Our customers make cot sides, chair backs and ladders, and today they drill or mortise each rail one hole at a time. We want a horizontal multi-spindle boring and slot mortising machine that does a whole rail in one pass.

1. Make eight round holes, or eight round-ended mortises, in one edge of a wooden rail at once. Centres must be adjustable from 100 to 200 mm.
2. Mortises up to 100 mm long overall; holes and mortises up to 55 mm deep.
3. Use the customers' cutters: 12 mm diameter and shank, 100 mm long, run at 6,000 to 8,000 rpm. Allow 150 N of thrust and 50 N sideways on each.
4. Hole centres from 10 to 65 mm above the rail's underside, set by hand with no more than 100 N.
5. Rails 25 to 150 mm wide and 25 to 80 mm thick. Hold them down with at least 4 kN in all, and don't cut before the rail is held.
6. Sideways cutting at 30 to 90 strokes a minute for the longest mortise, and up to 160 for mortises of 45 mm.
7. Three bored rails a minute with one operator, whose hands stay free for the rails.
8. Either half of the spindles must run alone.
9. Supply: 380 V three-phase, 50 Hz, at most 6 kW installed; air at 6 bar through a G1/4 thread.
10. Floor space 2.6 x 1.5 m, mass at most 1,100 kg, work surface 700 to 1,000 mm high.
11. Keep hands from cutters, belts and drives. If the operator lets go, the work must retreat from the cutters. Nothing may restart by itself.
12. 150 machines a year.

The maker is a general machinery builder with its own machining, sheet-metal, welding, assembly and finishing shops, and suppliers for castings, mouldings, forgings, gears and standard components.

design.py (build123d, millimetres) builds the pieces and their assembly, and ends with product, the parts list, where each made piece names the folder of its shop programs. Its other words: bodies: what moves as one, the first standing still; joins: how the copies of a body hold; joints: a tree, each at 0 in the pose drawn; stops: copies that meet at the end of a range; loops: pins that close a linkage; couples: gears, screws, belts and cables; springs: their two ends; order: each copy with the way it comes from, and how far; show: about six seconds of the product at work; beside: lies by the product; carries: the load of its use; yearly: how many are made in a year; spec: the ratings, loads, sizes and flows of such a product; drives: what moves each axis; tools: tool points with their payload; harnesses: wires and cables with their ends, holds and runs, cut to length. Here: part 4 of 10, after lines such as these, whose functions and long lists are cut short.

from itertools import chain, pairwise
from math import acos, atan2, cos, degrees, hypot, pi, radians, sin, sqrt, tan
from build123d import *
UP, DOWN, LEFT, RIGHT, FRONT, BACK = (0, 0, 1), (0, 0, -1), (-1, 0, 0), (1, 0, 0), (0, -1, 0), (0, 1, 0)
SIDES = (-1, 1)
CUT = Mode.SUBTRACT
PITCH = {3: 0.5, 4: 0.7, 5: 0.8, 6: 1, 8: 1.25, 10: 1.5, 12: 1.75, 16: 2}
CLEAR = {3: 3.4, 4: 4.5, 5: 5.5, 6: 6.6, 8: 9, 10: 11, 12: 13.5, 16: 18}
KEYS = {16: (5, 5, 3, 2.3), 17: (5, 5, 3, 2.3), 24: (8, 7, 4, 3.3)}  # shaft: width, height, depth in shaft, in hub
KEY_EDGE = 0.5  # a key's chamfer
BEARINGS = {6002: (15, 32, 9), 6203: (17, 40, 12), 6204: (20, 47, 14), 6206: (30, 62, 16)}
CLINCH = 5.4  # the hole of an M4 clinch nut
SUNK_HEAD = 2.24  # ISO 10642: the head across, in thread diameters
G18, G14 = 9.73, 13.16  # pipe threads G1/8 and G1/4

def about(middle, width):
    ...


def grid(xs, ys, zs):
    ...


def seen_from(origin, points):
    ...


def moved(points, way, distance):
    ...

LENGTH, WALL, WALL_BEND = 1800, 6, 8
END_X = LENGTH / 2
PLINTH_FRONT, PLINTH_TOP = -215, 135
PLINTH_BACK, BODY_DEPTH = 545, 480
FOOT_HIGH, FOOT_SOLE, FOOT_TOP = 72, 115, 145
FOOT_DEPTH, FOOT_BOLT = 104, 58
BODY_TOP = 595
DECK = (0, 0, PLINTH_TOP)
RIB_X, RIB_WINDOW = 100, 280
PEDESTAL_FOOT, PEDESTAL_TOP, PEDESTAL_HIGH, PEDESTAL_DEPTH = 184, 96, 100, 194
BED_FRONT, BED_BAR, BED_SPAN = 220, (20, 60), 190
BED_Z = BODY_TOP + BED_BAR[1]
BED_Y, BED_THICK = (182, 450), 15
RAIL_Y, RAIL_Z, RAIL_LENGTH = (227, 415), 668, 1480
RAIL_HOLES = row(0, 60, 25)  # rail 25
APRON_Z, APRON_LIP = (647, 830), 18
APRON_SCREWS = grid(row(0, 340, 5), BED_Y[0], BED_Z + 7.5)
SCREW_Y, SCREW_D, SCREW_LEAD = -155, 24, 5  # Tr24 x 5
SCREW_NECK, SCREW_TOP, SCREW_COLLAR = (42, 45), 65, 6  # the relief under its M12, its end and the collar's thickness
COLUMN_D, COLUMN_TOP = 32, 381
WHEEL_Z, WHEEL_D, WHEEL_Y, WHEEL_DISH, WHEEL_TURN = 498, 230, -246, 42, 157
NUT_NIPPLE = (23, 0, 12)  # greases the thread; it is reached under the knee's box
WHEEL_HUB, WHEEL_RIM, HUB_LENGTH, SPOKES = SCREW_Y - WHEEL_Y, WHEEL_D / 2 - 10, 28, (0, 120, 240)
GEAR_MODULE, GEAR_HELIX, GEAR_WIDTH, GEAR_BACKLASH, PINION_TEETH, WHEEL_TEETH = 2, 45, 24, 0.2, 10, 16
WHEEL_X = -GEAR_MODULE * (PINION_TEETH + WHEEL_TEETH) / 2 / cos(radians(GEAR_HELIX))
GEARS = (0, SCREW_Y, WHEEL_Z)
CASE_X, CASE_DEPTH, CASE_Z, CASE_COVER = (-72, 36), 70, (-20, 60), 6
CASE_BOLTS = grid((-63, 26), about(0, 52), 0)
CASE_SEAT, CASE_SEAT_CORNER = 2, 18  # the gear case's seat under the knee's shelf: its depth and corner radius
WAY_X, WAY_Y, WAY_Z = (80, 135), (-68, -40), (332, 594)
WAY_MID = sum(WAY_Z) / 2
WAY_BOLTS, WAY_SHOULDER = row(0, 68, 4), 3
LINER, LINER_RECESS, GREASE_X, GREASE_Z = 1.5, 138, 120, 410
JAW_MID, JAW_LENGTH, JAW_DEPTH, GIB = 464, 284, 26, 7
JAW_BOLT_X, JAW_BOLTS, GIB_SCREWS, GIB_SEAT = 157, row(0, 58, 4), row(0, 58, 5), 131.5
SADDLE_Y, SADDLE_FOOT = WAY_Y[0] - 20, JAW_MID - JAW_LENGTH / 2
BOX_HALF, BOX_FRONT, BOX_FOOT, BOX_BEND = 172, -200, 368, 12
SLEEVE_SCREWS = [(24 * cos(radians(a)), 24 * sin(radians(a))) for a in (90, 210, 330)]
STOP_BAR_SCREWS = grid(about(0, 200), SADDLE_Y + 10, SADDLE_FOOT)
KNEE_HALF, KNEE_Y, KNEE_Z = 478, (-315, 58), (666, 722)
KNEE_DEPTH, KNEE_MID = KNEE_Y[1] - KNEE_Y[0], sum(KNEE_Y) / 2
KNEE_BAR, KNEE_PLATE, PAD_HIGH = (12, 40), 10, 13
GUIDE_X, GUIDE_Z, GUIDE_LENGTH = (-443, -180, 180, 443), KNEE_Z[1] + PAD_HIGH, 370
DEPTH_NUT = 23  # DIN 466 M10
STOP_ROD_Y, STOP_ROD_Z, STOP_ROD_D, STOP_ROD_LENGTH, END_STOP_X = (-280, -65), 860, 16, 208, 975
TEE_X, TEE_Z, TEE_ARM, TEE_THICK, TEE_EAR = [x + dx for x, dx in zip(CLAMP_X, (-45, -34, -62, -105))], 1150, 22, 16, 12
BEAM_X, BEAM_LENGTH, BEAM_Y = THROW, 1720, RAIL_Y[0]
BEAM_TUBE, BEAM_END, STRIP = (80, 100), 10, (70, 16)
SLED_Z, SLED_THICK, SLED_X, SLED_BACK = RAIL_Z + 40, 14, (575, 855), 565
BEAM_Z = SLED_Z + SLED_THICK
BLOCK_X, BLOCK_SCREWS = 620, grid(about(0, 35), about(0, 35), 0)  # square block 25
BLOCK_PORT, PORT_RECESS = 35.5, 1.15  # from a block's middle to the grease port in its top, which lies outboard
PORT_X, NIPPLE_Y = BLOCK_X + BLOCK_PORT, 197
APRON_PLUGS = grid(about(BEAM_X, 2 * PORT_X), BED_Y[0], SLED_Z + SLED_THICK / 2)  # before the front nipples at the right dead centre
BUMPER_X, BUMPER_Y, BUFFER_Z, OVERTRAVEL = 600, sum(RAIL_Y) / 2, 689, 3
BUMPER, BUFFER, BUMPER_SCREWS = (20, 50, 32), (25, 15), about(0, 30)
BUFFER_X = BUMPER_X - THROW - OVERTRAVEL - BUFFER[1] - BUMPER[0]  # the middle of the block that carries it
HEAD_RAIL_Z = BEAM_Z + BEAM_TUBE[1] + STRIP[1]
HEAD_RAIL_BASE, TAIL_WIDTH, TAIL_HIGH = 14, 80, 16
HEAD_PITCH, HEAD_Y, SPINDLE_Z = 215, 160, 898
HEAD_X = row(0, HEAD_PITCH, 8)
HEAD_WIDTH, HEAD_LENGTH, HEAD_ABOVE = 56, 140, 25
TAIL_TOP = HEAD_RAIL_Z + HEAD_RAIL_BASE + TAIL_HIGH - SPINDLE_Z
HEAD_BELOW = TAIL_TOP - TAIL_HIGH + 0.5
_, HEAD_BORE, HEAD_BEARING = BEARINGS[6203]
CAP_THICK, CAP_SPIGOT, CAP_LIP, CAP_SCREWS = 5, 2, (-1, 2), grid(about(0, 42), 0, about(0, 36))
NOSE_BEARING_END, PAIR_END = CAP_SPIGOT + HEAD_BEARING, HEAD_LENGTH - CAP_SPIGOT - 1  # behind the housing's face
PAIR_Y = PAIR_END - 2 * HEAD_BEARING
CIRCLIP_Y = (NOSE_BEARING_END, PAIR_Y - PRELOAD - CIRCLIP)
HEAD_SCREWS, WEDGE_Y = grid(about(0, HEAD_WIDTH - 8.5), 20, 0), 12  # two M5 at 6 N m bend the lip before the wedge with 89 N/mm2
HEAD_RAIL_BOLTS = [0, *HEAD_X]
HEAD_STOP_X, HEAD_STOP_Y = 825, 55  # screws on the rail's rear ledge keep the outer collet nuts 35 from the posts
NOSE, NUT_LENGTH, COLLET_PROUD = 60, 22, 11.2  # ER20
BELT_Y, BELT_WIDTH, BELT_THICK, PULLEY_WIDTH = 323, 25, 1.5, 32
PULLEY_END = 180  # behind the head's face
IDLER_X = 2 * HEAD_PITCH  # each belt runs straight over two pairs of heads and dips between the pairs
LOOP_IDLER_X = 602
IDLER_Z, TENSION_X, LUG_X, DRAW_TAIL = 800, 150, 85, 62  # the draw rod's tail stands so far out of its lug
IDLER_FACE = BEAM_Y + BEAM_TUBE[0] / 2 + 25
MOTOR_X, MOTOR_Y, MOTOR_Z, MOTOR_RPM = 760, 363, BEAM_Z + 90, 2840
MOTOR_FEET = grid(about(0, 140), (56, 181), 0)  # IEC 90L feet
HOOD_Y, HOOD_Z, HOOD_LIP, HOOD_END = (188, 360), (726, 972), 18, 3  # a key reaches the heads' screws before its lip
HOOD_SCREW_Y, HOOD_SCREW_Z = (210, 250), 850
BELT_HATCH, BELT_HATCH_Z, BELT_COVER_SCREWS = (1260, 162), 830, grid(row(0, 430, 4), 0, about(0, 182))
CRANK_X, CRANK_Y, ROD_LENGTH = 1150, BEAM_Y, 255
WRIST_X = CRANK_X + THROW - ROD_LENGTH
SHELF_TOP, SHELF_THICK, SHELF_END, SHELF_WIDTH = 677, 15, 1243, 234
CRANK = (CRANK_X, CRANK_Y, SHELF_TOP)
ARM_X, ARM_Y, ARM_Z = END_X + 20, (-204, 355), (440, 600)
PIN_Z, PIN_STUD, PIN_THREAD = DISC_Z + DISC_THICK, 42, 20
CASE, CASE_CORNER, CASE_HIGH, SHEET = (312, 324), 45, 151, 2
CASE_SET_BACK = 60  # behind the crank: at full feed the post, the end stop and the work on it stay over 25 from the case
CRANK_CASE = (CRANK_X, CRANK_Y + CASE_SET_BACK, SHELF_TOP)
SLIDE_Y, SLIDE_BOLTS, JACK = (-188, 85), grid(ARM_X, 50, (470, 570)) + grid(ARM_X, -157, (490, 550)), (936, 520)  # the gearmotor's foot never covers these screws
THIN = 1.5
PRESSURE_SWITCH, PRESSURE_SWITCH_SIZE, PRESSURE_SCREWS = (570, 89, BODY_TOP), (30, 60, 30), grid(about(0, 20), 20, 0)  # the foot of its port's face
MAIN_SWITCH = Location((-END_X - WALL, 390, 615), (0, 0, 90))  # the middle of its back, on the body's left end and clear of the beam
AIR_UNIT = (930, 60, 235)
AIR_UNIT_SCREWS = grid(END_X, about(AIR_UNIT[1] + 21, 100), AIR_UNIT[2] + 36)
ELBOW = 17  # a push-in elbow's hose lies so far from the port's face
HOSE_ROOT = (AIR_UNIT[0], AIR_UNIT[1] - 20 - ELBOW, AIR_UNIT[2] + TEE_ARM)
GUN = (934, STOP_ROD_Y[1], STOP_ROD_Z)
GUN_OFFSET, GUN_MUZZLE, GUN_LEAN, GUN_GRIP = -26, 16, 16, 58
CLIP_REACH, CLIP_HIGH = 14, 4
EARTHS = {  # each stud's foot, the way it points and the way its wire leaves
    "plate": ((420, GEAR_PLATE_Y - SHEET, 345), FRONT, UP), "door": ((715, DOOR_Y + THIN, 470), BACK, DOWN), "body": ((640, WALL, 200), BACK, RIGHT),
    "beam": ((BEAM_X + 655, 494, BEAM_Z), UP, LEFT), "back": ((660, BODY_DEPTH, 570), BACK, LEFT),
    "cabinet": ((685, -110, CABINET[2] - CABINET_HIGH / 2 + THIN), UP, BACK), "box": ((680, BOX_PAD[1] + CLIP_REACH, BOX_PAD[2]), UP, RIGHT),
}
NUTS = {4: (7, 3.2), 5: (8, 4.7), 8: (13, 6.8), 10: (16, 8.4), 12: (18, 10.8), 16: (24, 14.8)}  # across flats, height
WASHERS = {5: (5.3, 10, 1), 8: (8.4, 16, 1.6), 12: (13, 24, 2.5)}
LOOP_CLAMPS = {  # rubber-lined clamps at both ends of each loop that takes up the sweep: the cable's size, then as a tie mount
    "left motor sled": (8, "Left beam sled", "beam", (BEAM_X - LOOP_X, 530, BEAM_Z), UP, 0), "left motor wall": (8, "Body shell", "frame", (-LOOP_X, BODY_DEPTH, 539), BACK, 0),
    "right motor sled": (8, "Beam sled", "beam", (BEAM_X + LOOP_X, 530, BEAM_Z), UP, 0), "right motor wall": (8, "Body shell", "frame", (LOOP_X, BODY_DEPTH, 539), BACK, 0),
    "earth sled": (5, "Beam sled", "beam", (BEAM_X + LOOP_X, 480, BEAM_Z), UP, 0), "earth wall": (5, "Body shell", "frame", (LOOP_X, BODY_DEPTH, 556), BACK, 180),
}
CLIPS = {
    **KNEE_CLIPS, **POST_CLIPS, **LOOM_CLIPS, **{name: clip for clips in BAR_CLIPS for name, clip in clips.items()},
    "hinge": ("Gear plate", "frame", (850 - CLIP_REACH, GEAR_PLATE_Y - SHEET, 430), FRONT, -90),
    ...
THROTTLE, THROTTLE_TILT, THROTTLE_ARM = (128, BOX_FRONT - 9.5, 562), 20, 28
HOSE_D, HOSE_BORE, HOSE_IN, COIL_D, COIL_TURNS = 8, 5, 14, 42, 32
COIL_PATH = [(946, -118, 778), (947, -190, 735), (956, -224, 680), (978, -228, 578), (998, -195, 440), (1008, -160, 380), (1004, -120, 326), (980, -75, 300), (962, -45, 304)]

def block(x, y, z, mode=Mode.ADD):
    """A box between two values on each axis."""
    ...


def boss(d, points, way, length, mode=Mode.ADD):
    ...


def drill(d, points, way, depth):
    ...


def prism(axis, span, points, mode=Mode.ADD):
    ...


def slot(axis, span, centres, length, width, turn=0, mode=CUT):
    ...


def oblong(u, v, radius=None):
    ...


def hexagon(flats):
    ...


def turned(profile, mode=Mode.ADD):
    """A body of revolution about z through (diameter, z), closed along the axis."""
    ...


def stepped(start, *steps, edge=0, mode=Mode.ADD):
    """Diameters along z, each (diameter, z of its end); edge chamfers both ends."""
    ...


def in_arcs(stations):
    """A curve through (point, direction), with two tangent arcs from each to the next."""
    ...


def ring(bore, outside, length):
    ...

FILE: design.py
def make_gauge():
    with BuildPart() as part:
        turned([(G18, -6), (G18, 0), (13, 0), (13, 6), (40, 6, 2), (40, 26)])
        drill(35, [(0, 0, 26)], DOWN, 3)
        stepped(23, (4, 25))
        prism("Z", (24, 25), [(-6, -5), (-7, -3), (12, 8)])  # pointer
    return part.part


def make_gauge_dial():
    with BuildPart() as part:
        add(ring(4, 35, 1))
        with Locations((0, 0, 1)), PolarLocations(14.5, 11, -45, 297):
            Box(3, 0.6, 0.6, mode=CUT)
    return part.part


def make_air_unit():
    wall = END_X - AIR_UNIT[0]
    with BuildPart() as part:  # lubricator in front, filter regulator and hand slide valve behind it
        prism("Z", (-26, 18), oblong(about(0, 40), (-20, 62), 6))
        turned([(24, 18), (22, 30), (16, 30), (14, 44, 4)])
        boss(30, [(0, 42, 18)], UP, 36)
        boss(24, [(0, 62, 0)], BACK, 48)
        block((wall, -18), (1, 41), (16, 18))  # its bracket
        block((wall, wall + 2), about(21, 116), (16, 44))
        drill(CLEAR[5], seen_from(AIR_UNIT, AIR_UNIT_SCREWS), RIGHT, 2)
        drill(G18, [(0, -20, 0)], BACK, 8)
        drill(G18, [(20, 42, -6)], LEFT, 8)
        drill(G14, [(0, 110, 0)], FRONT, 13)  # G1/4 port
        drill(8, [(0, 110, 0)], FRONT, 130)
        drill(2, [(0, 42, -2.5)], RIGHT, 12)
    return part.part


def make_air_bowl():
    with BuildPart() as part:
        turned([(7, -76), (9, -64), (30, -48, 10), (34, 0)])
    return part.part


def stud(thread, length, flats):
    """A push-in fitting's thread and hexagon."""
    stepped(-length, (thread, 0))
    prism("Z", (0, 6), hexagon(flats))


def sockets(start, ways, length):
    """Push-in sockets for 8 mm hose, and the air way that joins them."""
    for way in ways:
        boss(14, [start], way, length - 3)
        boss(10, [start], way, length)
        boss(14, moved([start], way, length - 1.5), way, 1.5)
    for way in ways:
        drill(HOSE_D, moved([start], way, length - HOSE_IN), way, HOSE_IN)
        drill(HOSE_BORE, [start], way, length)


def swivel(*ways, size=(G18, 6, 14)):
    stud(*size)
    turned([(12, 6), (12, 8), (15, 8), (15, ELBOW + 8, 3)])
    sockets((0, 0, ELBOW), ways, TEE_ARM)
    stepped(-6, (6, ELBOW + 3), mode=CUT)


def make_elbow():
    with BuildPart() as part:
        swivel(RIGHT)
    return part.part


def make_throttle_elbow():
    with BuildPart() as part:
        swivel(RIGHT)
        stepped(ELBOW + 8, (8, ELBOW + 10), (4, ELBOW + 13), (10, ELBOW + 18))  # the needle's lock nut and knob
    return part.part


def make_large_elbow():
    with BuildPart() as part:
        swivel(RIGHT, size=(G14, 8, 17))
    return part.part


def make_stud_tee():
    with BuildPart() as part:
        swivel(LEFT, RIGHT)
    return part.part


def union_body(*ways):
    prism("Y", about(0, TEE_THICK), oblong(about(0, 16), (-TEE_EAR - 5, 8), 3))
    sockets((0, 0, 0), ways, TEE_ARM)
    drill(4.2, [(0, -TEE_THICK / 2, -TEE_EAR)], BACK, TEE_THICK)


def make_union_elbow():
    with BuildPart() as part:
        union_body(UP, RIGHT)
    return part.part


def make_union_tee():
    with BuildPart() as part:
        union_body(LEFT, RIGHT, UP)
    return part.part


def make_throttle():
    with BuildPart() as part:
        prism("Y", about(0, 19), oblong(about(0, 30), (-17, 9), 3))
        sockets((0, 0, 0), (LEFT, RIGHT), THROTTLE_ARM)
        stepped(9, (13, 15), (5, 22), (12, 28))
        drill(4.2, grid(about(0, 20), -9.5, -12), BACK, 19)
    return part.part


def make_blow_gun():
    with BuildPart() as part:  # it hangs over the rod between grip and trigger
        for y, z, wide, deep in ((GUN_OFFSET, 8 - GUN_GRIP, 15, 20), (-20.5, 6, 18, 25), (2, 30, 26, 44), (GUN_MUZZLE, 66, 15, 18)):
            with BuildSketch(Plane((0, y, z))):
                RectangleRounded(wide, deep, 6)
        loft(ruled=True)
        drill(HOSE_D, [(0, GUN_OFFSET, -GUN_GRIP)], UP, HOSE_IN)
        prism("X", about(0, 14), [(-14, 0), (8, 0), (18, -50, 2), (25, -50, 2), (19, 28), (-14, 28)])
        drill(STOP_ROD_D - 0.05, [(-20, 0, 20 * tan(radians(GUN_LEAN)))], (1, 0, -tan(radians(GUN_LEAN))), 44)
    return part.part


def make_gun_nozzle():
    return ring(3, 6, 54)


def make_coiled_hose():
    gun = Location(GUN, (0, -GUN_LEAN, 0)) * Pos(0, GUN_OFFSET, -GUN_GRIP)
    spine, out, stations = Spline(*COIL_PATH), Vector(RIGHT), [(gun.position, -gun.z_axis.direction)]
    for k in range(2 * COIL_TURNS + 1):
        t, side = k / (2 * COIL_TURNS), (-1) ** k
        u, climb = t + 0.3 * t * (1 - t), (1.3 - 0.6 * t) * spine.length / (pi * COIL_D * COIL_TURNS)  # its weight opens the upper turns
        along = spine % u
        out = (out - along * out.dot(along)).normalized()
        stations.append((spine @ u + out * side * COIL_D / 2, (along.cross(out) * side + along * climb).normalized()))
    coil = in_arcs([*stations, (Vector(HOSE_ROOT), Vector(DOWN))])
    path = Wire([Line((gun * Pos(0, 0, HOSE_IN)).position, gun.position), *coil.edges(), Line(HOSE_ROOT, moved([HOSE_ROOT], DOWN, HOSE_IN)[0])])
    with BuildPart() as part:
        with BuildSketch(Plane(gun).offset(HOSE_IN)):
            Circle(HOSE_D / 2)
        sweep(path=path)
    return part.part


# ================================================================ Standard parts

def make_cap_screw(d, length):
    head, key = {4: (7, 3), 5: (8.5, 4), 6: (10, 5), 8: (13, 6), 10: (16, 8), 12: (18, 10)}[d]
    with BuildPart() as part:
        turned([(d - 1, -length), (d, 0.5 - length), (d, 0), (head, 0), (head, 0.9 * d), (head - 0.18 * d, d)])
        prism("Z", (0.45 * d, d), hexagon(key), CUT)
    return part.part


def make_button_screw(d, length):
    head, key = {4: (7.6, 2.5), 5: (9.5, 3), 6: (10.5, 4)}[d]
    with BuildPart() as part:
        turned([(d - 1, -length), (d, 0.5 - length), (d, 0), (head, 0), (head, 0.08 * d), (0.85 * head, 0.32 * d, 0.4 * d), (1.25 * key, 0.55 * d)])
        prism("Z", (0.22 * d, d), hexagon(key), CUT)
    return part.part


def make_countersunk_screw(d, length):
    with BuildPart() as part:
        turned([(d - 1, -length), (d, 0.5 - length), (d, (1 - SUNK_HEAD) * d / 2), (SUNK_HEAD * d, 0)])
        prism("Z", (-0.44 * d, 0), hexagon(0.625 * d), CUT)
    return part.part


def make_hex_bolt(d, length):
    with BuildPart() as part:
        turned([(d - 1.2, -length), (d, 0.6 - length), (d, 0)])
        prism("Z", (0, {8: 5.3, 10: 6.4, 12: 7.5, 16: 10}[d]), hexagon(NUTS[d][0]))
    return part.part


def make_set_screw(d, length):
    with BuildPart() as part:
        turned([(d - 1.2, -length), (d, 0.6 - length), (d, 0)])
        prism("Z", (-0.39 * min(length, 30), 0), hexagon(d / 2), CUT)
    return part.part


def make_cup_screw(d, length):
    with BuildPart() as part:
        turned([(0.2 * d, 1.2 - length), (0.6 * d, -length), (d, 0.2 * d - length), (d, 0)])
        prism("Z", (-0.39 * length, 0), hexagon(d / 2), CUT)
    return part.part


def make_threaded_rod(d, length):
    with BuildPart() as part:
        stepped(-length, (d, 0), edge=0.6)
    return part.part


def make_nut(d, high=None, flats=None):
    with BuildPart() as part:
        prism("Z", (0, high or NUTS[d][1]), hexagon(flats or NUTS[d][0]))
        drill(d, [(0, 0, 0)], UP, 2 * d)
    return part.part


def make_lock_nut(d):
    with BuildPart() as part:
        add(make_nut(d))
        turned([(0.94 * NUTS[d][0], NUTS[d][1]), (0.8 * NUTS[d][0], NUTS[d][1] + 0.3 * d)])
        drill(d, [(0, 0, 0)], UP, 2 * d)
    return part.part


def make_clinch_nut():
    with BuildPart() as part:
        stepped(-0.9, (CLINCH, 0), (7.9, 2))
        stepped(-0.9, (4, 2), mode=CUT)
    return part.part


def make_knurled_nut():
    with BuildPart() as part:
        stepped(0, (20, 13), (40, DEPTH_NUT))
        drill(10, [(0, 0, 0)], UP, DEPTH_NUT)
    return part.part


def make_washer(d):
    return ring(*WASHERS[d])


def make_t_nut():
    with BuildPart() as part:  # T-nut 10, its shoulders at z = 0
        block(about(0, 15), about(0, 15), (-6, 0))
        block(about(0, 15), about(0, 9.6), (0, 6))
        drill(8, [(0, 0, -6)], UP, 12)
    return part.part


def make_key(d, length):
    width, high, *_ = KEYS[d]
    with BuildPart() as part:
        slot("X", (0, high), [(0, 0)], length, width, 90, Mode.ADD)
        chamfer(part.faces().filter_by(Axis.X).edges(), KEY_EDGE)
    return part.part


def make_circlip(groove, band, thick):
    lugs = grid(about(0, 12), sqrt((groove / 2 - band - 0.5) ** 2 - 6 ** 2), 0)
    with BuildPart() as part:  # DIN 472, as it sits in its groove
        add(ring(groove - 2 * band, groove, thick))
        boss(5.4, lugs, UP, thick)
        block(about(0, 7), (0, groove), (0, thick), CUT)
        drill(2.5, lugs, UP, thick)
    return part.part


def raceway(number, play, mode):
    """The inner ring's land, and a band where the balls run in the outer ring."""
    bore, outside, width = BEARINGS[number]
    land = bore + 0.32 * (outside - bore) + 2 * play
    stepped(0, (land, width / 3 - play), (land + 1.6, 2 * width / 3 + play), (land, width), mode=mode)


def make_inner_ring(number, edge=0):
    bore, _, width = BEARINGS[number]
    with BuildPart() as part:
        raceway(number, 0, Mode.ADD)
        stepped(0, (bore, width), edge=edge, mode=CUT)
    return part.part


def make_outer_ring(number):
    _, outside, width = BEARINGS[number]
    with BuildPart() as part:
        stepped(0, (outside, width), edge=0.3)
        raceway(number, 0.02, CUT)
    return part.part

def make_gland(cable):
    with BuildPart() as part:  # M16, closed on its cable
        turned([(16, -8), (16, 0), (15.2, 0), (15.2, 5.5), (21.2, 5.5), (21.2, 19), (15.2, 25)])
        prism("Z", (0, 3.5), hexagon(19))
        drill(cable, [(0, 0, -8)], UP, 33)
    return part.part


def make_grommet(sheet, bore, sleeve=WALL + 1):
    with BuildPart() as part:
        turned([(bore + 3, -sleeve), (17.2, -0.5), (17.2, 0), (16, 0), (16, sheet), (19, sheet), (19, sheet + 2)])
        drill(bore, [(0, 0, -sleeve)], UP, sleeve + sheet + 2)
    return part.part


def make_guard_pad():
    with BuildPart() as part:
        turned([(8.4, -4), (10, 0)])
    return part.part


def make_apron_plug():
    with BuildPart() as part:
        stepped(-1.5, (22, 0), (20, SHEET), (25, SHEET + 2), edge=0.5)
        drill(16, [(0, 0, -1.5)], UP, SHEET + 1.5)
    return part.part


def make_o_ring(bore, cord):
    with BuildPart() as part:
        Torus((bore + cord) / 2, cord / 2)
    return part.part


def make_grease_nipple():
    with BuildPart() as part:  # DIN 71412 A, M6
        turned([(6, -5), (6, 3), (4.5, 5), (4.5, 6), (6.5, 7.5), (6.5, 8), (4.5, 10)])
        prism("Z", (0, 3), hexagon(7))
        drill(2, [(0, 0, -5)], UP, 15)
    return part.part


def make_earth_stud():
    with BuildPart() as part:
        stepped(0, (10, 1), (5, 16))
    return part.part


def make_tie_pad():
    with BuildPart() as part:
        block(about(0, 28), about(CLIP_REACH, 28), (0, 1))
        block(about(0, 12), about(CLIP_REACH, 12), (0, CLIP_HIGH))
        block(about(0, 6), about(CLIP_REACH, 12), (1, CLIP_HIGH - 1), CUT)
    return part.part


def make_tie_mount():
    with BuildPart() as part:  # a screwed saddle; the bundle lies along x over its bridge
        block(about(0, 12), (-6, CLIP_REACH + 8), (0, 2))
        block(about(0, 12), about(CLIP_REACH, 12), (0, CLIP_HIGH))
        block(about(0, 6), about(CLIP_REACH, 12), (1, CLIP_HIGH - 1), CUT)
        drill(CLEAR[4], [(0, 0, 0)], UP, 2)
    return part.part


def make_cable_clamp(cable):
    axis = [(-6, CLIP_REACH, cable / 2 + 2)]
    with BuildPart() as part:  # closed on its cable, which lies along x
        block(about(0, 12), (-6, CLIP_REACH), (0, 2))
        boss(cable + 4, axis, RIGHT, 12)
        drill(cable, axis, RIGHT, 12)
        drill(CLEAR[4], [(0, 0, 0)], UP, 2)
    return part.part


# ================================================================ Where each copy stands, what holds it, and the order of assembly

WHITE, BLUE, PURPLE, TEAL = "#e9eaec paint", "#3fa3c0 paint", "#46326b paint", "#4f9894 paint"
BLACK, RED, GREEN, GREY = "black plastic", "#e02a30 plastic", "#2f9e5c plastic", "light grey plastic"
BRIGHT, DARK, ZINC, ALU = "steel", "blackened steel", "zinc steel", "aluminium"
S235, S355, DC01, C45, ALLOY = "mild steel S235", "structural steel S355", "steel DC01", "steel C45", "alloy steel 42CrMo4"
AL6061, IRON, BRONZE = "aluminium 6061-T6", "cast iron", "bronze CuSn12"
TURNS = {UP: (0, 0, 0), DOWN: (180, 0, 0), FRONT: (90, 0, 0), BACK: (-90, 0, 0), RIGHT: (0, 90, 0), LEFT: (0, -90, 0)}
STANDARDS = {"Cap screw": "ISO4762", "Button screw": "ISO7380", "Countersunk screw": "ISO10642", "Hex bolt": "ISO4017", "Set screw": "ISO4026", "Threaded rod": "ROD",
             "Nut": "ISO4032", "Thin nut": "ISO4035", "Lock nut": "ISO7040", "Washer": "ISO7089"}
ORIGIN = (0, 0, 0)
pieces, places, mounts, studs, bodies, joins, order = {}, {}, {}, {}, {"frame": []}, [], []


def at(point, way=UP, turn=0):
    """A place with the piece's z along way, turned about it."""
    return Location(tuple(point), TURNS[way]) * Rot(0, 0, turn)


def each(points, way=UP, turn=0):
    return [at(point, way, turn) for point in points]


def both_hands(x, y, z, middle=0):
    """Left and right places of a piece that is turned over about y for the left side."""
    return [Location((middle - x, y, z), (0, 180, 0)), Location((middle + x, y, z))]


def copies(name, entry, body, spots):
    pieces.setdefault(name, entry)
    spots = [s if isinstance(s, Location) else Location(s) for s in (spots if isinstance(spots, list) else [spots])]
    names = [f"{name}-{len(places.get(name, [])) + k + 1}" for k in range(len(spots))]
    places.setdefault(name, []).extend(spots)
    bodies.setdefault(body, []).extend(names)
    return names


def made(name, body, spots, material=S235, finish=WHITE, **more):
    return copies(name, {"folder": name.lower().replace(" ", "_"), "material": material, "finish": finish, **more}, body, spots)


def bought(name, what, body, spots, finish=BRIGHT, **more):
    return copies(name, {"bought": what, "finish": finish, **more}, body, spots)


def fastener(kind, size, body, points, way=UP, finish=None):
    """Screws with their heads toward way; nuts and washers that stand toward it."""
    return bought(f"{kind} {size}", f"{STANDARDS[kind]} {size}", body, each(points, way), finish or (DARK if kind in ("Cap screw", "Set screw") else ZINC))


def threads(d, points, way, length, pitch=None, male=False):
    return [{"male": male, "d": d, "pitch": pitch or PITCH[d], "from": list(a), "to": list(b)} for a, b in zip(points, moved(points, way, length))]


def ports(points, way):
    return threads(G18, points, way, 8, 0.907)


def join(how, names, others):
    joins.extend([a, b, how] for a in names for b in others)


def put(names, way=None, travel=60, **more):
    return {"put": names, **({"from": list(way), "travel": travel} if way else {}), **more}


def group(name, steps, way=None, travel=60, **more):
    """A unit that is built on the bench and then fitted."""
    return [{"group": name, "steps": steps}, put(["@" + name], way, travel, **more)]


def weld(names, onto, way, travel=60):
    join("weld", names, onto)
    return put(names, way, travel)


def screw(kind, size, body, points, way):
    """The step that drives screws in from way."""
    return put(fastener(kind, size, body, points, way), way, (float(size.partition("x")[2]) if "screw" in kind or "bolt" in kind else 20) + 2)


def bearing(number, inner_body, outer_body, spot):
    return [bought(f"Bearing {number} {side}", f"BEARING {number}", body, spot)[0] for side, body in (("inner", inner_body), ("outer", outer_body))]


def key(d, length, body, spot, shaft):
    """The step that presses a parallel key into its seat."""
    width, high, seat, _ = KEYS[d]
    names = bought(f"Key {width}x{length}", f"parallel key DIN 6885 A {width}x{high}x{length}", body, spot * Pos(d / 2 - seat, 0, 0), material=C45)
    join("press", names, shaft)
    return put(names, tuple(spot.x_axis.direction), 10)


def clinch_nuts(body, sheet, points, way):
    """The step that presses M4 clinch nuts into a sheet from way."""
    names = bought("Clinch nut M4", "CLINCH M4", body, each(points, way), ZINC)
    join("press", names, sheet)
    return put(names, way, 5)


def tie_mount(body, spot):
    return bought("Tie mount", "screw-on cable tie mount M4", body, spot, BLACK, material="PA6")[0]


def cable_clamp(cable, body, spot):
    return bought(f"Cable clamp {cable}", f"rubber-lined P-clip DIN 3016 for {cable} mm, M4", body, spot, ZINC, grams=6)[0]


def tie_mounts(*carriers):
    """The steps that screw the tie mounts and cable clamps to these pieces."""
    steps = []
    for name, (piece, body, point, way, turn) in CLIPS.items():
        if piece in carriers:
            spot = at(point, way, turn)
            mounts[name] = cable_clamp(LOOP_CLAMPS[name][0], body, spot) if name in LOOP_CLAMPS else tie_mount(body, spot)
            steps += [put([mounts[name]], way, 8), screw("Button screw", "M4x8", body, moved([point], way, 2), way)]
    return steps


def tie_pad(name, body, sheet, point, way, turn=0, opening=None):
    """The step that sticks a tie mount to a sheet."""
    mounts[name] = bought("Tie pad", "self-adhesive cable tie mount", body, at(point, way, turn), GREY, material="PA6")[0]
    join("glue", [mounts[name]], sheet)
    return put([mounts[name]], path=[[20 * w for w in way], [160 * w for w in opening or way]])


def t_nuts(body, spots):
    return bought("T nut", "T-slot nut DIN 508 M8x10", body, spots, DARK, material=C45, threads=threads(8, [(0, 0, -6)], UP, 12))


def grease_nipples(body, points, way):
    return put(bought("Grease nipple", "grease nipple DIN 71412 A M6", body, each(points, way), ZINC, material=S235, threads=threads(6, [ORIGIN], DOWN, 5, male=True)), way, 8)


def fitting(name, body, spot, *way_in):
    """The step that screws in a G1/8 push-in fitting."""
    return put(bought(name, f"push-in {name.lower()} G1/8 x 8", body, spot, BLACK, grams=14, threads=STUD), path=[[round(10 * w) for w in spot.z_axis.direction], *way_in])


def sensor(face, way):
    """The step that fits a proximity sensor to the knee, looking toward way."""
    return put(bought("Sensor", "inductive proximity sensor M12x1, flush, 4 mm range, PNP 24 V 200 mA", "knee", at(face, way), "nickel", grams=30,
                      threads=threads(12, [ORIGIN], DOWN, 42, 1, True)), way, 55)


def earth_point(name, body, sheet, *way_in):
    """The steps that weld an earthing stud to a sheet and put its toothed washer and nut on."""
    point, way, _ = EARTHS[name]
    path = [[22 * w for w in way], *way_in]
    studs[name] = bought("Earth stud", "earthing weld stud M5x16", body, at(point, way), "copper", material=S235, threads=threads(5, [(0, 0, 16)], DOWN, 15, male=True))[0]
    return [weld([studs[name]], sheet, way),
            put(bought("Earth lock washer", "toothed lock washer DIN 6797 for M5", body, each(moved([point], way, 2), way), ZINC, material="spring steel"), path=path),
            put(fastener("Nut", "M5", body, moved([point], way, 3), way), path=path)]


def placed(name, piece):
    return [place * piece for place in places[name]]


# ---- Base: one MIG weldment, stress relieved, then milled at the way pads, rail seats and shelf, with the lift column as datum
# The shelf is welded to the bed plate as well, which takes the crank's reversing thrust past the body's thin end wall.
deck = made("Plinth deck", "frame", DECK)
plinth_ribs = made("Plinth rib", "frame", grid((WALL / 2 - END_X, END_X - WALL / 2, -RIB_X, RIB_X), 0, FOOT_HIGH))
order += [put(deck), weld(plinth_ribs, deck, DOWN)]
foot_pads = []
for side, end_rib in zip(SIDES, plinth_ribs):
    for edge, inward in ((PLINTH_FRONT, 1), (PLINTH_BACK, -1)):
        y, x = edge + inward * (WALL + FOOT_DEPTH / 2), side * (END_X - FOOT_BOLT)
        foot = made("Foot", "frame", at((side * END_X, y, 0), UP, 90 + 90 * side))
        cheek = made("Foot cheek", "frame", at((side * END_X, edge + inward * WALL / 2, 0), UP, 90 + 90 * side))
        join("weld", foot, [end_rib])
        join("weld", cheek, deck)
        foot_pads.append((x, y, inward))
        order += group(foot[0].lower(), [put(foot), weld(made("Foot pad", "frame", (x, y, WALL), threads=threads(16, [ORIGIN], UP, 16)), foot, UP, 80), weld(cheek, foot, (0, -inward, 0))], DOWN)
        if edge == PLINTH_BACK:
            order += [weld(made("Anchor lug", "frame", (x, edge, 0)), cheek, BACK)]
body_ribs, shell = made("Body rib", "frame", grid(about(0, 2 * RIB_X), 0, PLINTH_TOP)), made("Body shell", "frame", DECK)
body_ends = [made(name, "frame", (x, 0, PLINTH_TOP))[0] for name, x in zip(("Left body end", "Right body end"), about(0, LENGTH - WALL))]
column, pedestal = made("Lift column", "frame", (0, SCREW_Y, PLINTH_TOP)), made("Pedestal", "frame", DECK)
bed_bars = made("Bed bar", "frame", grid(0, (BED_FRONT + BED_BAR[0] / 2, BED_FRONT + BED_BAR[0] / 2 + BED_SPAN), BODY_TOP))
drive_arm = made("Drive arm", "frame", (ARM_X, 0, ARM_Z[0]))
gussets = [made(name, "frame", (ARM_X, y, SHELF_TOP - SHELF_THICK))[0] for name, y in zip(("Front gusset", "Rear gusset"), about(CRANK_Y, SHELF_WIDTH - 10))]
cable_bar = made("Cable bar", "frame", (0, BODY_DEPTH / 2, PLINTH_TOP))
body_earths = [earth_point("body", "frame", shell, [0, 0, 120], [0, BODY_DEPTH + 80, 0]), earth_point("back", "frame", shell)]
order += [weld(body_ribs, deck, UP), weld(cable_bar, deck + body_ribs, RIGHT, 1020), weld(shell, deck + body_ribs, UP, 480),
          *[steps[0] for steps in body_earths], weld(made("Body back", "frame", DECK), deck + shell, BACK),
          weld(body_ends[:1], deck + shell + cable_bar, LEFT), weld(body_ends[1:], deck + shell, RIGHT),
          weld(column, deck, UP), weld(pedestal, column + shell, UP, 260),
          weld(made("Pedestal face", "frame", (0, -PEDESTAL_DEPTH, PLINTH_TOP)), pedestal + deck, FRONT),
          weld(made("Way pad", "frame", both_hands(RIB_X, 0, WAY_MID)), shell, FRONT),
          weld(bed_bars, shell, UP), weld(made("Bed tie", "frame", grid((-890, -300, 300, 890), BED_FRONT + (BED_SPAN + BED_BAR[0]) / 2, BODY_TOP)), bed_bars, UP, 80),
          weld(bed_plate := made("Bed plate", "frame", (0, 0, BED_Z)), bed_bars, UP), weld(made("Switch plate", "frame", MAIN_SWITCH), body_ends[:1], LEFT),
          weld(drive_arm, body_ends[1:], RIGHT), weld(made("Jack lug", "frame", (JACK[0], ARM_Y[0], JACK[1])), drive_arm, FRONT),
          weld(gussets, drive_arm, RIGHT), weld(made("Crank shelf", "frame", CRANK), gussets + drive_arm + bed_plate, UP),
          *[step for steps in body_earths for step in steps[1:]]]
for x, y, inward in foot_pads:  # levelling bolts with their lock nuts
    bolt = screw("Hex bolt", "M16x50", "frame", [(x, y, 51)], UP)
    order += group(bolt["put"][0].lower(), [bolt, put(fastener("Thin nut", "M16", "frame", [(x, y, WALL + 16)]), DOWN, 40)], path=[[0, 0, 24], [0, inward * FOOT_DEPTH, 0], [0, 0, -100]])

# ---- The clamps' pressure switch, on the body's top
STUD = threads(G18, [ORIGIN], DOWN, 6, 0.907, True)
pressure_port = (0, 0, PRESSURE_SWITCH_SIZE[2] / 2)
pressure_switch = bought("Pressure switch", "air pressure switch G1/8, 1 NO, set to 4 bar, 24 V, with lead", "frame", PRESSURE_SWITCH, BLACK, grams=120, threads=ports([pressure_port], BACK))
pressure_tee = at(Vector(PRESSURE_SWITCH) + pressure_port, FRONT)
order += [*group("pressure switch", [put(pressure_switch), fitting("Stud tee", "frame", pressure_tee)], UP),
          screw("Cap screw", "M4x35", "frame", [Vector(PRESSURE_SWITCH) + p for p in moved(PRESSURE_SCREWS, UP, PRESSURE_SWITCH_SIZE[2])], UP)]

# ---- Ways and lift nut
lift_nut = made("Lift nut", "frame", (0, SCREW_Y, COLUMN_TOP), BRONZE, "bronze")
ways = made("Lift way", "frame", both_hands(RIB_X, WAY_Y[0], WAY_MID), C45, BRIGHT)
order += [put(ways, FRONT), screw("Cap screw", "M10x30", "frame", grid(about(0, 2 * RIB_X), WAY_Y[0] + 11, [WAY_MID + z for z in WAY_BOLTS]), FRONT)]

# ---- Knee with its lift gear
bar_z, rib_x = KNEE_Z[0] + WALL, KNEE_HALF - KNEE_BAR[0] / 2
knee_box, saddle = made("Knee box", "knee", (0, BOX_FRONT, BOX_FOOT)), made("Knee saddle", "knee", (0, WAY_Y[0], SADDLE_FOOT))
knee_shelf, knee_floor = made("Knee shelf", "knee", (0, SCREW_Y, WHEEL_Z + CASE_Z[1] - CASE_SEAT)), made("Knee floor", "knee", (0, KNEE_MID, KNEE_Z[0]))
knee_bars = made("Knee front", "knee", (0, KNEE_Y[0], bar_z)) + made("Knee back", "knee", (0, KNEE_Y[1] - KNEE_BAR[0] / 2, bar_z))
knee_ribs = made("Knee left rib", "knee", (-rib_x, KNEE_MID, bar_z)) + made("Knee rib", "knee", grid((*GUIDE_X[1:3], rib_x), KNEE_MID, bar_z))
knee_top = made("Knee top", "knee", (0, KNEE_MID, KNEE_Z[1] - KNEE_PLATE))
gear_case, gear_cover = made("Gear case", "knee", GEARS, IRON, DARK), made("Gear cover", "knee", (0, SCREW_Y, WHEEL_Z + CASE_Z[0]), finish=DARK)
lift_screw = made("Lift screw", "lift screw", GEARS, C45, BRIGHT, threads=threads(12, [(0, 0, SCREW_TOP)], DOWN, SCREW_TOP - SCREW_NECK[1], male=True))
lift_wheel = made("Lift wheel", "lift screw", GEARS, ALLOY, BRIGHT)
pinion_axis = at((WHEEL_X, SCREW_Y, WHEEL_Z), FRONT, WHEEL_TURN)
wheel_axis = pinion_axis * Pos(0, 0, WHEEL_HUB)
handle_axis = wheel_axis * Pos(WHEEL_RIM, 0, WHEEL_DISH + 12)
pinion = made("Lift pinion", "handwheel", pinion_axis, ALLOY, BRIGHT)
bushes = (bought("Screw bush", "sintered bronze bush 17x22x20", "knee", (0, SCREW_Y, WHEEL_Z + 21.5), "bronze", material="sintered bronze")
          + bought("Pinion bush", "sintered bronze bush 15x21x15", "knee", at((WHEEL_X, SCREW_Y + 18, WHEEL_Z), BACK), "bronze", material="sintered bronze"))
thrust = (bought("Thrust shaft washer", "thrust ball bearing 51103", "lift screw", (0, SCREW_Y, WHEEL_Z + 12), grams=12)
          + bought("Thrust housing washer", "thrust ball bearing 51103", "knee", (0, SCREW_Y, WHEEL_Z + 16.5), grams=13))
liners = made("Way liner", "knee", [at((side * GREASE_X, WAY_Y[0] - LINER / 2, SADDLE_FOOT), UP, 90 - 90 * side) for side in SIDES], "PTFE slideway liner", "#3f7f78 plastic")
join("press", bushes, gear_case)
join("glue", liners, saddle)
screw_unit = [put(lift_screw), key(17, 20, "lift screw", at(GEARS), lift_screw), put(lift_wheel, UP, 80), put(thrust, UP)]
gear_unit = [put(gear_case), grease_nipples("knee", [(CASE_X[1], SCREW_Y, WHEEL_Z)], RIGHT), put(bushes[:1], UP), put(bushes[1:], BACK), *group("lift screw", screw_unit, DOWN, 100),
             put(made("Screw collar", "lift screw", moved([GEARS], UP, SCREW_NECK[0]), C45, DARK), UP), screw("Lock nut", "M12", "lift screw", moved([GEARS], UP, SCREW_NECK[0] + SCREW_COLLAR), UP)]
knee_unit = [put(knee_box), weld(knee_shelf, knee_box, BACK, 120), weld(saddle, knee_box + knee_shelf, BACK), weld(knee_floor, knee_box + saddle, UP),
             weld(knee_bars, knee_floor, UP), weld(knee_ribs, knee_floor, UP), weld(knee_top, knee_bars, UP),
             weld(made("Guide pad", "knee", grid(GUIDE_X, KNEE_MID, KNEE_Z[1])), knee_top, UP),
             put(liners, BACK), grease_nipples("knee", grid(about(0, 2 * GREASE_X), SADDLE_Y, GREASE_Z), FRONT),
             *group("lift gear", gear_unit, DOWN, 260), put(gear_cover, DOWN, 180),
             screw("Cap screw", "M8x100", "knee", [(x, SCREW_Y + y, WHEEL_Z + CASE_Z[0] - CASE_COVER) for x, y, _ in CASE_BOLTS], DOWN),
             put(pinion, FRONT, 90, lead=round(pi * GEAR_MODULE * PINION_TEETH / sin(radians(GEAR_HELIX)), 2), at=[WHEEL_X, SCREW_Y, WHEEL_Z]),
             put(made("Pinion sleeve", "knee", at((WHEEL_X, BOX_FRONT, WHEEL_Z), FRONT), IRON), FRONT, 120),
             screw("Cap screw", "M5x12", "knee", [(WHEEL_X + u, BOX_FRONT - 6, WHEEL_Z + v) for u, v in SLEEVE_SCREWS], FRONT),
             put(made("Lift jaw", "knee", both_hands(JAW_BOLT_X, WAY_Y[0], JAW_MID), threads=threads(8, grid(BOX_HALF - JAW_BOLT_X, JAW_DEPTH / 2, GIB_SCREWS), LEFT, 34)), BACK),
             screw("Cap screw", "M10x40", "knee", grid(about(0, 2 * JAW_BOLT_X), WAY_Y[0] + JAW_DEPTH, [JAW_MID + z for z in JAW_BOLTS]), BACK)]
gibs, gib_y = made("Gib", "knee", both_hands(GIB_SEAT, WAY_Y[0], JAW_MID), BRONZE, "bronze"), WAY_Y[0] + JAW_DEPTH / 2
knee_unit += [put(gibs, DOWN, JAW_LENGTH), put(lift_nut, DOWN, lead=SCREW_LEAD, at=list(GEARS)), grease_nipples("frame", [Vector(0, SCREW_Y, COLUMN_TOP) + NUT_NIPPLE], RIGHT)]
for way in (LEFT, RIGHT):
    heights = [JAW_MID + z for z in GIB_SCREWS if z or way == LEFT]
    knee_unit += [screw("Set screw", "M8x50", "knee", grid(way[0] * (GIB_SEAT + 50), gib_y, heights), way), screw("Nut", "M8", "knee", grid(way[0] * BOX_HALF, gib_y, heights), way)]
lock_lever = bought("Lock lever", "adjustable clamping lever M8x50", "lock lever", at((GIB_SEAT, gib_y, JAW_MID), RIGHT), "#e2452a plastic", grams=70, threads=threads(8, [ORIGIN], UP, 50, male=True))
lift_stop = made("Lift stop", "knee", (0, SADDLE_Y + 10, SADDLE_FOOT))
order += [*group("knee", knee_unit, UP, 320),
          *[put(fastener("Set screw", "M6x8", "frame", [(side * (COLUMN_D / 2 + 8), SCREW_Y, COLUMN_TOP - 8)], (side, 0, 0)), path=[[side * 14, 0, 0], [0, 0, -60], [0, -200, 0]]) for side in SIDES],
          put(lock_lever, RIGHT), put(lift_stop, DOWN, 20), screw("Hex bolt", "M8x25", "knee", moved(STOP_BAR_SCREWS, DOWN, 10), DOWN),
          key(16, 20, "handwheel", wheel_axis * Pos(0, 0, 14), pinion), put(made("Handwheel", "handwheel", wheel_axis, IRON, "chrome"), FRONT),
          put(bought("Wheel washer", "large washer 6.6x22x2", "handwheel", wheel_axis * Pos(0, 0, HUB_LENGTH), ZINC, material=S235), FRONT),
          screw("Cap screw", "M6x12", "handwheel", [(WHEEL_X, WHEEL_Y - 30, WHEEL_Z)], FRONT),
          put(bought("Wheel handle", "revolving handle 23x72 M8", "handwheel", handle_axis, BLACK, grams=58, threads=threads(8, [ORIGIN], DOWN, 12, male=True))
              + bought("Handle stud head", "revolving handle 23x72 M8", "handwheel", handle_axis * Pos(0, 0, 72), ZINC, grams=2), FRONT)]

# ---- Beam on its rails. Every screw of beam, heads and oscillator that has no lock nut goes in with medium thread locker, but for those that are loosened at set-up
GUIDEWAY = "linear guide: profile rail 25 x 1480 with square blocks"
for y in RAIL_Y:
    order += [put(bought("Profile rail", GUIDEWAY, "frame", (0, y, RAIL_Z), grams=4750), UP), screw("Cap screw", "M6x25", "frame", grid(RAIL_HOLES, y, RAIL_Z + 13), UP)]
    for side in SIDES:
        x = BEAM_X + side * BLOCK_X
        order += [put(bought("Rail block", GUIDEWAY, "beam", at((x, y, RAIL_Z), UP, 90 - 90 * side), grams=510, threads=threads(6, moved(BLOCK_SCREWS, UP, 40), DOWN, 8)),
                      path=[[side * (RAIL_LENGTH / 2 + 60) - x, 0, 0], [0, 0, 80]])]
for way in (LEFT, RIGHT):
    x, bed_top = way[0] * BUFFER_X, BED_Z + BED_THICK
    buffer = bought("Buffer", "rubber buffer 25x15 with stud M6", "frame", at((x + way[0] * BUMPER[0] / 2, BUMPER_Y, BUFFER_Z), way), "black rubber", grams=18, threads=threads(6, [ORIGIN], DOWN, 15, male=True))
    order += [put(made("Buffer block", "frame", (x, BUMPER_Y, bed_top), finish=DARK), UP), put(buffer, way, 20),
              screw("Cap screw", "M8x45", "frame", grid(x, [BUMPER_Y + y for y in BUMPER_SCREWS], bed_top + BUMPER[2]), UP)]
order += [put(bought("Port seal", "ORING 4x1.5", "beam", grid(about(BEAM_X, 2 * PORT_X), RAIL_Y, SLED_Z - PORT_RECESS / 2), "black rubber", material="rubber NBR"), UP, 10)]
sleds = [made(name, "beam", (x, MOTOR_Y, SLED_Z + SLED_THICK / 2))[0] for name, x in zip(("Left beam sled", "Beam sled"), about(BEAM_X, 2 * MOTOR_X))]
tube, idler_rail = made("Beam tube", "beam", (BEAM_X, BEAM_Y, BEAM_Z)), made("Idler rail", "beam", (BEAM_X, IDLER_FACE, IDLER_Z))
beam_ends = made("Beam end", "beam", grid(about(BEAM_X, BEAM_LENGTH - BEAM_END), BEAM_Y, BEAM_Z))
beam_unit = [put(tube), weld(made("Beam strip", "beam", (BEAM_X, BEAM_Y, BEAM_Z + BEAM_TUBE[1])), tube, UP), weld(beam_ends[:1], tube, LEFT), weld(beam_ends[1:], tube, RIGHT),
             weld(made("Wrist lug", "beam", (WRIST_X, BEAM_Y, PIN_Z)), beam_ends[1:], RIGHT),
             weld(idler_rail, tube, BACK), weld(made("Tension lug", "beam", grid(about(BEAM_X, 2 * LUG_X), IDLER_FACE, IDLER_Z)), idler_rail, BACK),
             weld(sleds, tube, DOWN), weld(made("Belt pan", "beam", (BEAM_X, BELT_Y, BEAM_Z), DC01), tube + sleds, DOWN), *earth_point("beam", "beam", sleds[1:]),
             grease_nipples("beam", grid(about(BEAM_X, 2 * PORT_X), NIPPLE_Y, SLED_Z + SLED_THICK / 2), FRONT), grease_nipples("beam", grid(about(BEAM_X, 2 * PORT_X), RAIL_Y[1], BEAM_Z), UP),
             put(made("Beam bumper", "beam", grid(about(BEAM_X, 2 * BUMPER_X), BUMPER_Y, SLED_Z - BUMPER[2]), finish=DARK), DOWN),
             screw("Cap screw", "M8x25", "beam", grid(about(BEAM_X, 2 * BUMPER_X), [BUMPER_Y + y for y in BUMPER_SCREWS], BEAM_Z), UP)]
rail_mid = HEAD_Y + HEAD_LENGTH / 2
order += [*group("beam", beam_unit, UP),
          put(fastener("Cap screw", "M6x20", "beam", [(BEAM_X + s * BLOCK_X + u, y + v, BEAM_Z) for s in SIDES for y in RAIL_Y for u, v, _ in BLOCK_SCREWS]), UP, 150),
          put(made("Head rail", "beam", (BEAM_X, rail_mid, HEAD_RAIL_Z), C45, BRIGHT), UP),
          screw("Cap screw", "M10x30", "beam", grid([BEAM_X + x for x in HEAD_RAIL_BOLTS], rail_mid, SPINDLE_Z + TAIL_TOP - 12), UP)]

# ---- Idlers: the T-nuts slide in from the ends of their rail
idler_wheels = []
for side in SIDES:
    stations = [BEAM_X + side * x for x in (TENSION_X, IDLER_X, LOOP_IDLER_X)]
    inward, abutment = (-side, 0, 0), [(BEAM_X + side * (LUG_X - 5), IDLER_FACE + 8, IDLER_Z)]
    order += [put(t_nuts("beam", each(grid(stations, IDLER_FACE - 9, IDLER_Z), BACK)), (side, 0, 0), 630)]
    for x, kind in zip(stations, ("Tension", "Idler", "Idler")):
        body, seat = f"idler {len(idler_wheels) + 1}", at((x, BELT_Y - PULLEY_WIDTH / 2, IDLER_Z), BACK)
        pulley = made(f"{kind} pulley", body, seat, AL6061, ALU)
        stub = made(f"{kind} axle", "beam", at((x, IDLER_FACE, IDLER_Z), BACK, 90 + 90 * side), C45, DARK)
        near, far = (bearing(6002, "beam", body, seat * Pos(0, 0, z)) for z in (0, PULLEY_WIDTH - 9))
        join("press", [near[1], far[1]], pulley)
        idler_wheels.append((body, pulley[0], x, side))
        unit = [put(pulley), put(near, FRONT), put(stub, FRONT), put(made("Idler spacer", "beam", seat * Pos(0, 0, 9), C45, DARK), BACK), put(far, BACK)]
        if kind == "Tension":
            unit += [put(fastener("Threaded rod", "M8x125", "beam", moved(abutment, inward, DRAW_TAIL), inward), inward, 40)]
        order += [*group(body, unit, path=[[side * (DRAW_TAIL + 16), 0, 0], [0, 80, 0]]),
                  put(made("Idler cap", "beam", seat * Pos(0, 0, PULLEY_WIDTH), C45, DARK), BACK), screw("Cap screw", "M8x65", "beam", [(x, BELT_Y + PULLEY_WIDTH / 2 + 3, IDLER_Z)], BACK)]
    # With the loop drawn taut by hand, the nut on the draw rod gives the belt its 1% of stretch: it has 43 mm of belt in all
    order += [put(fastener(kind, "M8", "beam", moved(abutment, inward, gap), inward), path=[[-side * (DRAW_TAIL + 4), 0, 0], [0, 80, 0]]) for kind, gap in (("Washer", 0), ("Lock nut", 1.6))]
pieces["Tension axle"]["threads"] = threads(8, [(22, 0, 8)], LEFT, 17)

# ---- Spindle heads, slid on from the rail's ends, the inner ones first
spindle_wheels, chucks, head_steps = [], [], {}
for k, offset in enumerate(HEAD_X, 1):
    body, slide, centre = f"spindle {k}", f"head {k}", (BEAM_X + offset, HEAD_Y, SPINDLE_Z)
    axis, side = at(centre, FRONT, 90), 1 if offset > 0 else -1
    housing = made("Head housing", slide, centre, AL6061, ALU)
    shaft = made("Spindle", body, axis, ALLOY, DARK, threads=threads(25, [(0, 0, NOSE - COLLET_PROUD)], DOWN, 13, 1.5, True) + threads(16, [(0, 0, -PULLEY_END - 10)], UP, 10.5, 1.5, True))
    front, middle, rear = (bearing(6203, body, slide, axis * Pos(0, 0, -y)) for y in (NOSE_BEARING_END, PAIR_END - HEAD_BEARING, PAIR_END))
    front_cap, rear_cap = ([put(made("Bearing cap", slide, face, AL6061, ALU), way), screw("Countersunk screw", "M4x12", slide, [(face * Pos(p)).position for p in moved(CAP_SCREWS, FRONT, CAP_THICK)], way)]
                           for face, way in ((at(centre), FRONT), (at(*moved([centre], BACK, HEAD_LENGTH), UP, 180), BACK)))
    pulley = made("Spindle pulley", body, axis * Pos(0, 0, -PULLEY_END), C45, DARK)
    collet = bought("Collet", "ER20 collet 12", body, axis * Pos(0, 0, NOSE), material="spring steel")
    cutter = bought("Cutter", "slot mortise cutter 12x100, two flutes", f"cutter {k}", axis * Pos(0, 0, NOSE), material="high-speed steel M2")
    join("press", [front[0], middle[0], rear[0]], shaft)
    circlips = bought("Circlip", "circlip DIN 472 40x1.75", slide, each(grid(centre[0], [HEAD_Y + y for y in CIRCLIP_Y], SPINDLE_Z), BACK), DARK, material="spring steel", flexible=True)
    join("snap", circlips, housing)
    spindle_wheels.append((body, pulley[0], centre[0], side))
    chucks.append((k, (centre[0], HEAD_Y - NOSE, SPINDLE_Z), collet + cutter))
    head = [put(housing), put(circlips[:1], FRONT, 20), put(circlips[1:], BACK, 20),
            *group(body, [put(shaft), put(front_cap[0]["put"], BACK, 200), put(front, BACK, 200), put(made("Spindle spacer", body, axis * Pos(0, 0, -PAIR_Y), C45, BRIGHT), BACK, 200)], FRONT, 200), front_cap[1],
            put(bought("Preload spring", "bearing preload wave washer 33x39.6, 120 N at 1.5", slide, axis * Pos(0, 0, -PAIR_Y), DARK, material="spring steel"), BACK, 90),
            put(middle, BACK, 90), put(rear, BACK, 90), *rear_cap, key(17, 20, body, axis * Pos(0, 0, HEAD_Y - BELT_Y + 2), shaft), put(pulley, BACK),
            put(bought("Spindle locknut", "self-locking slotted nut M16x1.5 with nylon insert", body, at((centre[0], HEAD_Y + PULLEY_END, SPINDLE_Z), BACK), ZINC,
                       material=C45, threads=threads(16, [ORIGIN], UP, 8.5, 1.5)), BACK),
            put(collet, FRONT), put(bought("Collet nut", "ER20 nut", f"collet nut {k}", axis * Pos(0, 0, NOSE), DARK, material=C45, threads=threads(25, [(0, 0, -NUT_LENGTH)], UP, 14, 1.5)), FRONT), put(cutter, FRONT),
            put(made("Head wedge", slide, (centre[0], HEAD_Y, SPINDLE_Z + HEAD_BELOW), C45, DARK), DOWN),
            screw("Cap screw", "M5x65", slide, [(centre[0] + u, HEAD_Y + v, SPINDLE_Z + HEAD_ABOVE) for u, v, _ in HEAD_SCREWS], UP)]
    head_steps[abs(offset), side] = group(slide, head, (side, 0, 0), BEAM_LENGTH / 2 - abs(offset) + 40)
order += [step for station in sorted(head_steps) for step in head_steps[station]]
order += [screw("Cap screw", "M6x12", "beam", grid(about(BEAM_X, 2 * HEAD_STOP_X), rail_mid + HEAD_STOP_Y, HEAD_RAIL_Z + HEAD_RAIL_BASE), UP)]

# ---- Spindle motors, belts and hood
SPINDLE_MOTOR, motors = "three-phase motor IEC 90L B3, 2.2 kW 380 V 2840 rpm", {}
belts = bought("Flat belt", "endless flat belt 25x1.5x2240", "beam", both_hands(0, BELT_Y, SPINDLE_Z, BEAM_X)[1:], "black rubber", material="rubber NBR")
belts = dict(zip((1, -1), belts + bought("Flat belt", "", "beam", at((BEAM_X, BELT_Y, SPINDLE_Z), UP, 180))))
for side, body in zip(SIDES, ("left motor", "right motor")):
    x = BEAM_X + side * MOTOR_X
    axis = at((x, MOTOR_Y, MOTOR_Z), FRONT)
    motor = bought("Spindle motor", SPINDLE_MOTOR, "beam", axis, "#5d6f80 paint", grams=21600) + bought("Motor shaft", SPINDLE_MOTOR, body, axis, grams=400)
    pulley = made("Motor pulley", body, at((x, BELT_Y - PULLEY_WIDTH / 2, MOTOR_Z), BACK), AL6061, ALU)
    feet = [(x + u, MOTOR_Y + v, BEAM_Z + 12) for u, v, _ in MOTOR_FEET]
    motors[side] = (body, pulley[0], x, motor)
    order += [*group(body, [put(motor), key(24, 40, body, axis * Pos(0, 0, 26), motor[1:]), put(pulley, FRONT),
                            screw("Set screw", "M6x8", body, [(x + 23, BELT_Y - PULLEY_WIDTH / 2 + 37.5, MOTOR_Z)], RIGHT)], BACK, 120),
              *[put(fastener(kind, size, "beam", moved(pair, UP, z)), path=[[0, 0, 26], [out * 40, 0, 0], [0, 0, 200]])
                for kind, size, z in (("Washer", "M8", 0), ("Hex bolt", "M8x25", 1.6)) for out, pair in zip(SIDES, (feet[:2], feet[2:]))],
              put([belts[side]], in_place="wound")]
hood = made("Hood", "beam", (BEAM_X, HOOD_Y[0], HOOD_Z[1]), DC01, BLUE)
hood_ends = made("Hood end", "beam", grid(about(BEAM_X, BEAM_LENGTH + HOOD_END), HOOD_Y[0], HOOD_Z[1]), DC01, BLUE)
hood_left, hood_right = about(BEAM_X, BEAM_LENGTH + 2 * HOOD_END)  # the right end's screws come with the wrist guard
belt_hatch = Vector(BEAM_X, HOOD_Y[1], BELT_HATCH_Z)
cover_screws = [belt_hatch + p for p in BELT_COVER_SCREWS]
order += [*group("hood", [put(hood), clinch_nuts("beam", hood, moved(cover_screws, FRONT, SHEET), FRONT), weld(hood_ends[:1], hood, LEFT), weld(hood_ends[1:], hood, RIGHT)], UP, 260),
          put(made("Belt cover", "beam", belt_hatch, DC01, BLUE), path=[[0, 20, 0], [0, 0, 260]]), screw("Button screw", "M4x6", "beam", moved(cover_screws, BACK, THIN), BACK),
          screw("Button screw", "M6x12", "beam", grid(hood_left, HOOD_SCREW_Y, HOOD_SCREW_Z), LEFT),
          put(made("Apron", "frame", (0, BED_Y[0], APRON_Z[0]), DC01, BLUE), path=[[0, -40, 0], [-1900, 0, 0]]), screw("Button screw", "M5x10", "frame", moved(APRON_SCREWS, FRONT, SHEET), FRONT),
          put(bought("Apron plug", "blind rubber grommet 20 for 2 mm sheet", "frame", each(APRON_PLUGS, FRONT), "black rubber", material="rubber"), FRONT, 10)]


# ---- Crank case, crank and rod
def shaft_cap(body, point, way):
    """The steps that clamp a pulley on its shaft."""
    return [put(made("Shaft cap", body, at(point, way), C45, DARK), way), screw("Hex bolt", "M10x25", body, moved([point], way, 5), way)]


def on_case(points, z=0):
    return moved(on_crank(points, z), BACK, CASE_SET_BACK)


def on_crank(points, z=0):
    return [(CRANK_X + u, CRANK_Y + v, SHELF_TOP + w + z) for u, v, w in points]


case_floor, case_front, case_back, case_ledge = (made(name, "frame", CRANK_CASE, DC01, BLUE) for name in ("Case floor", "Case front", "Case back", "Case ledge"))
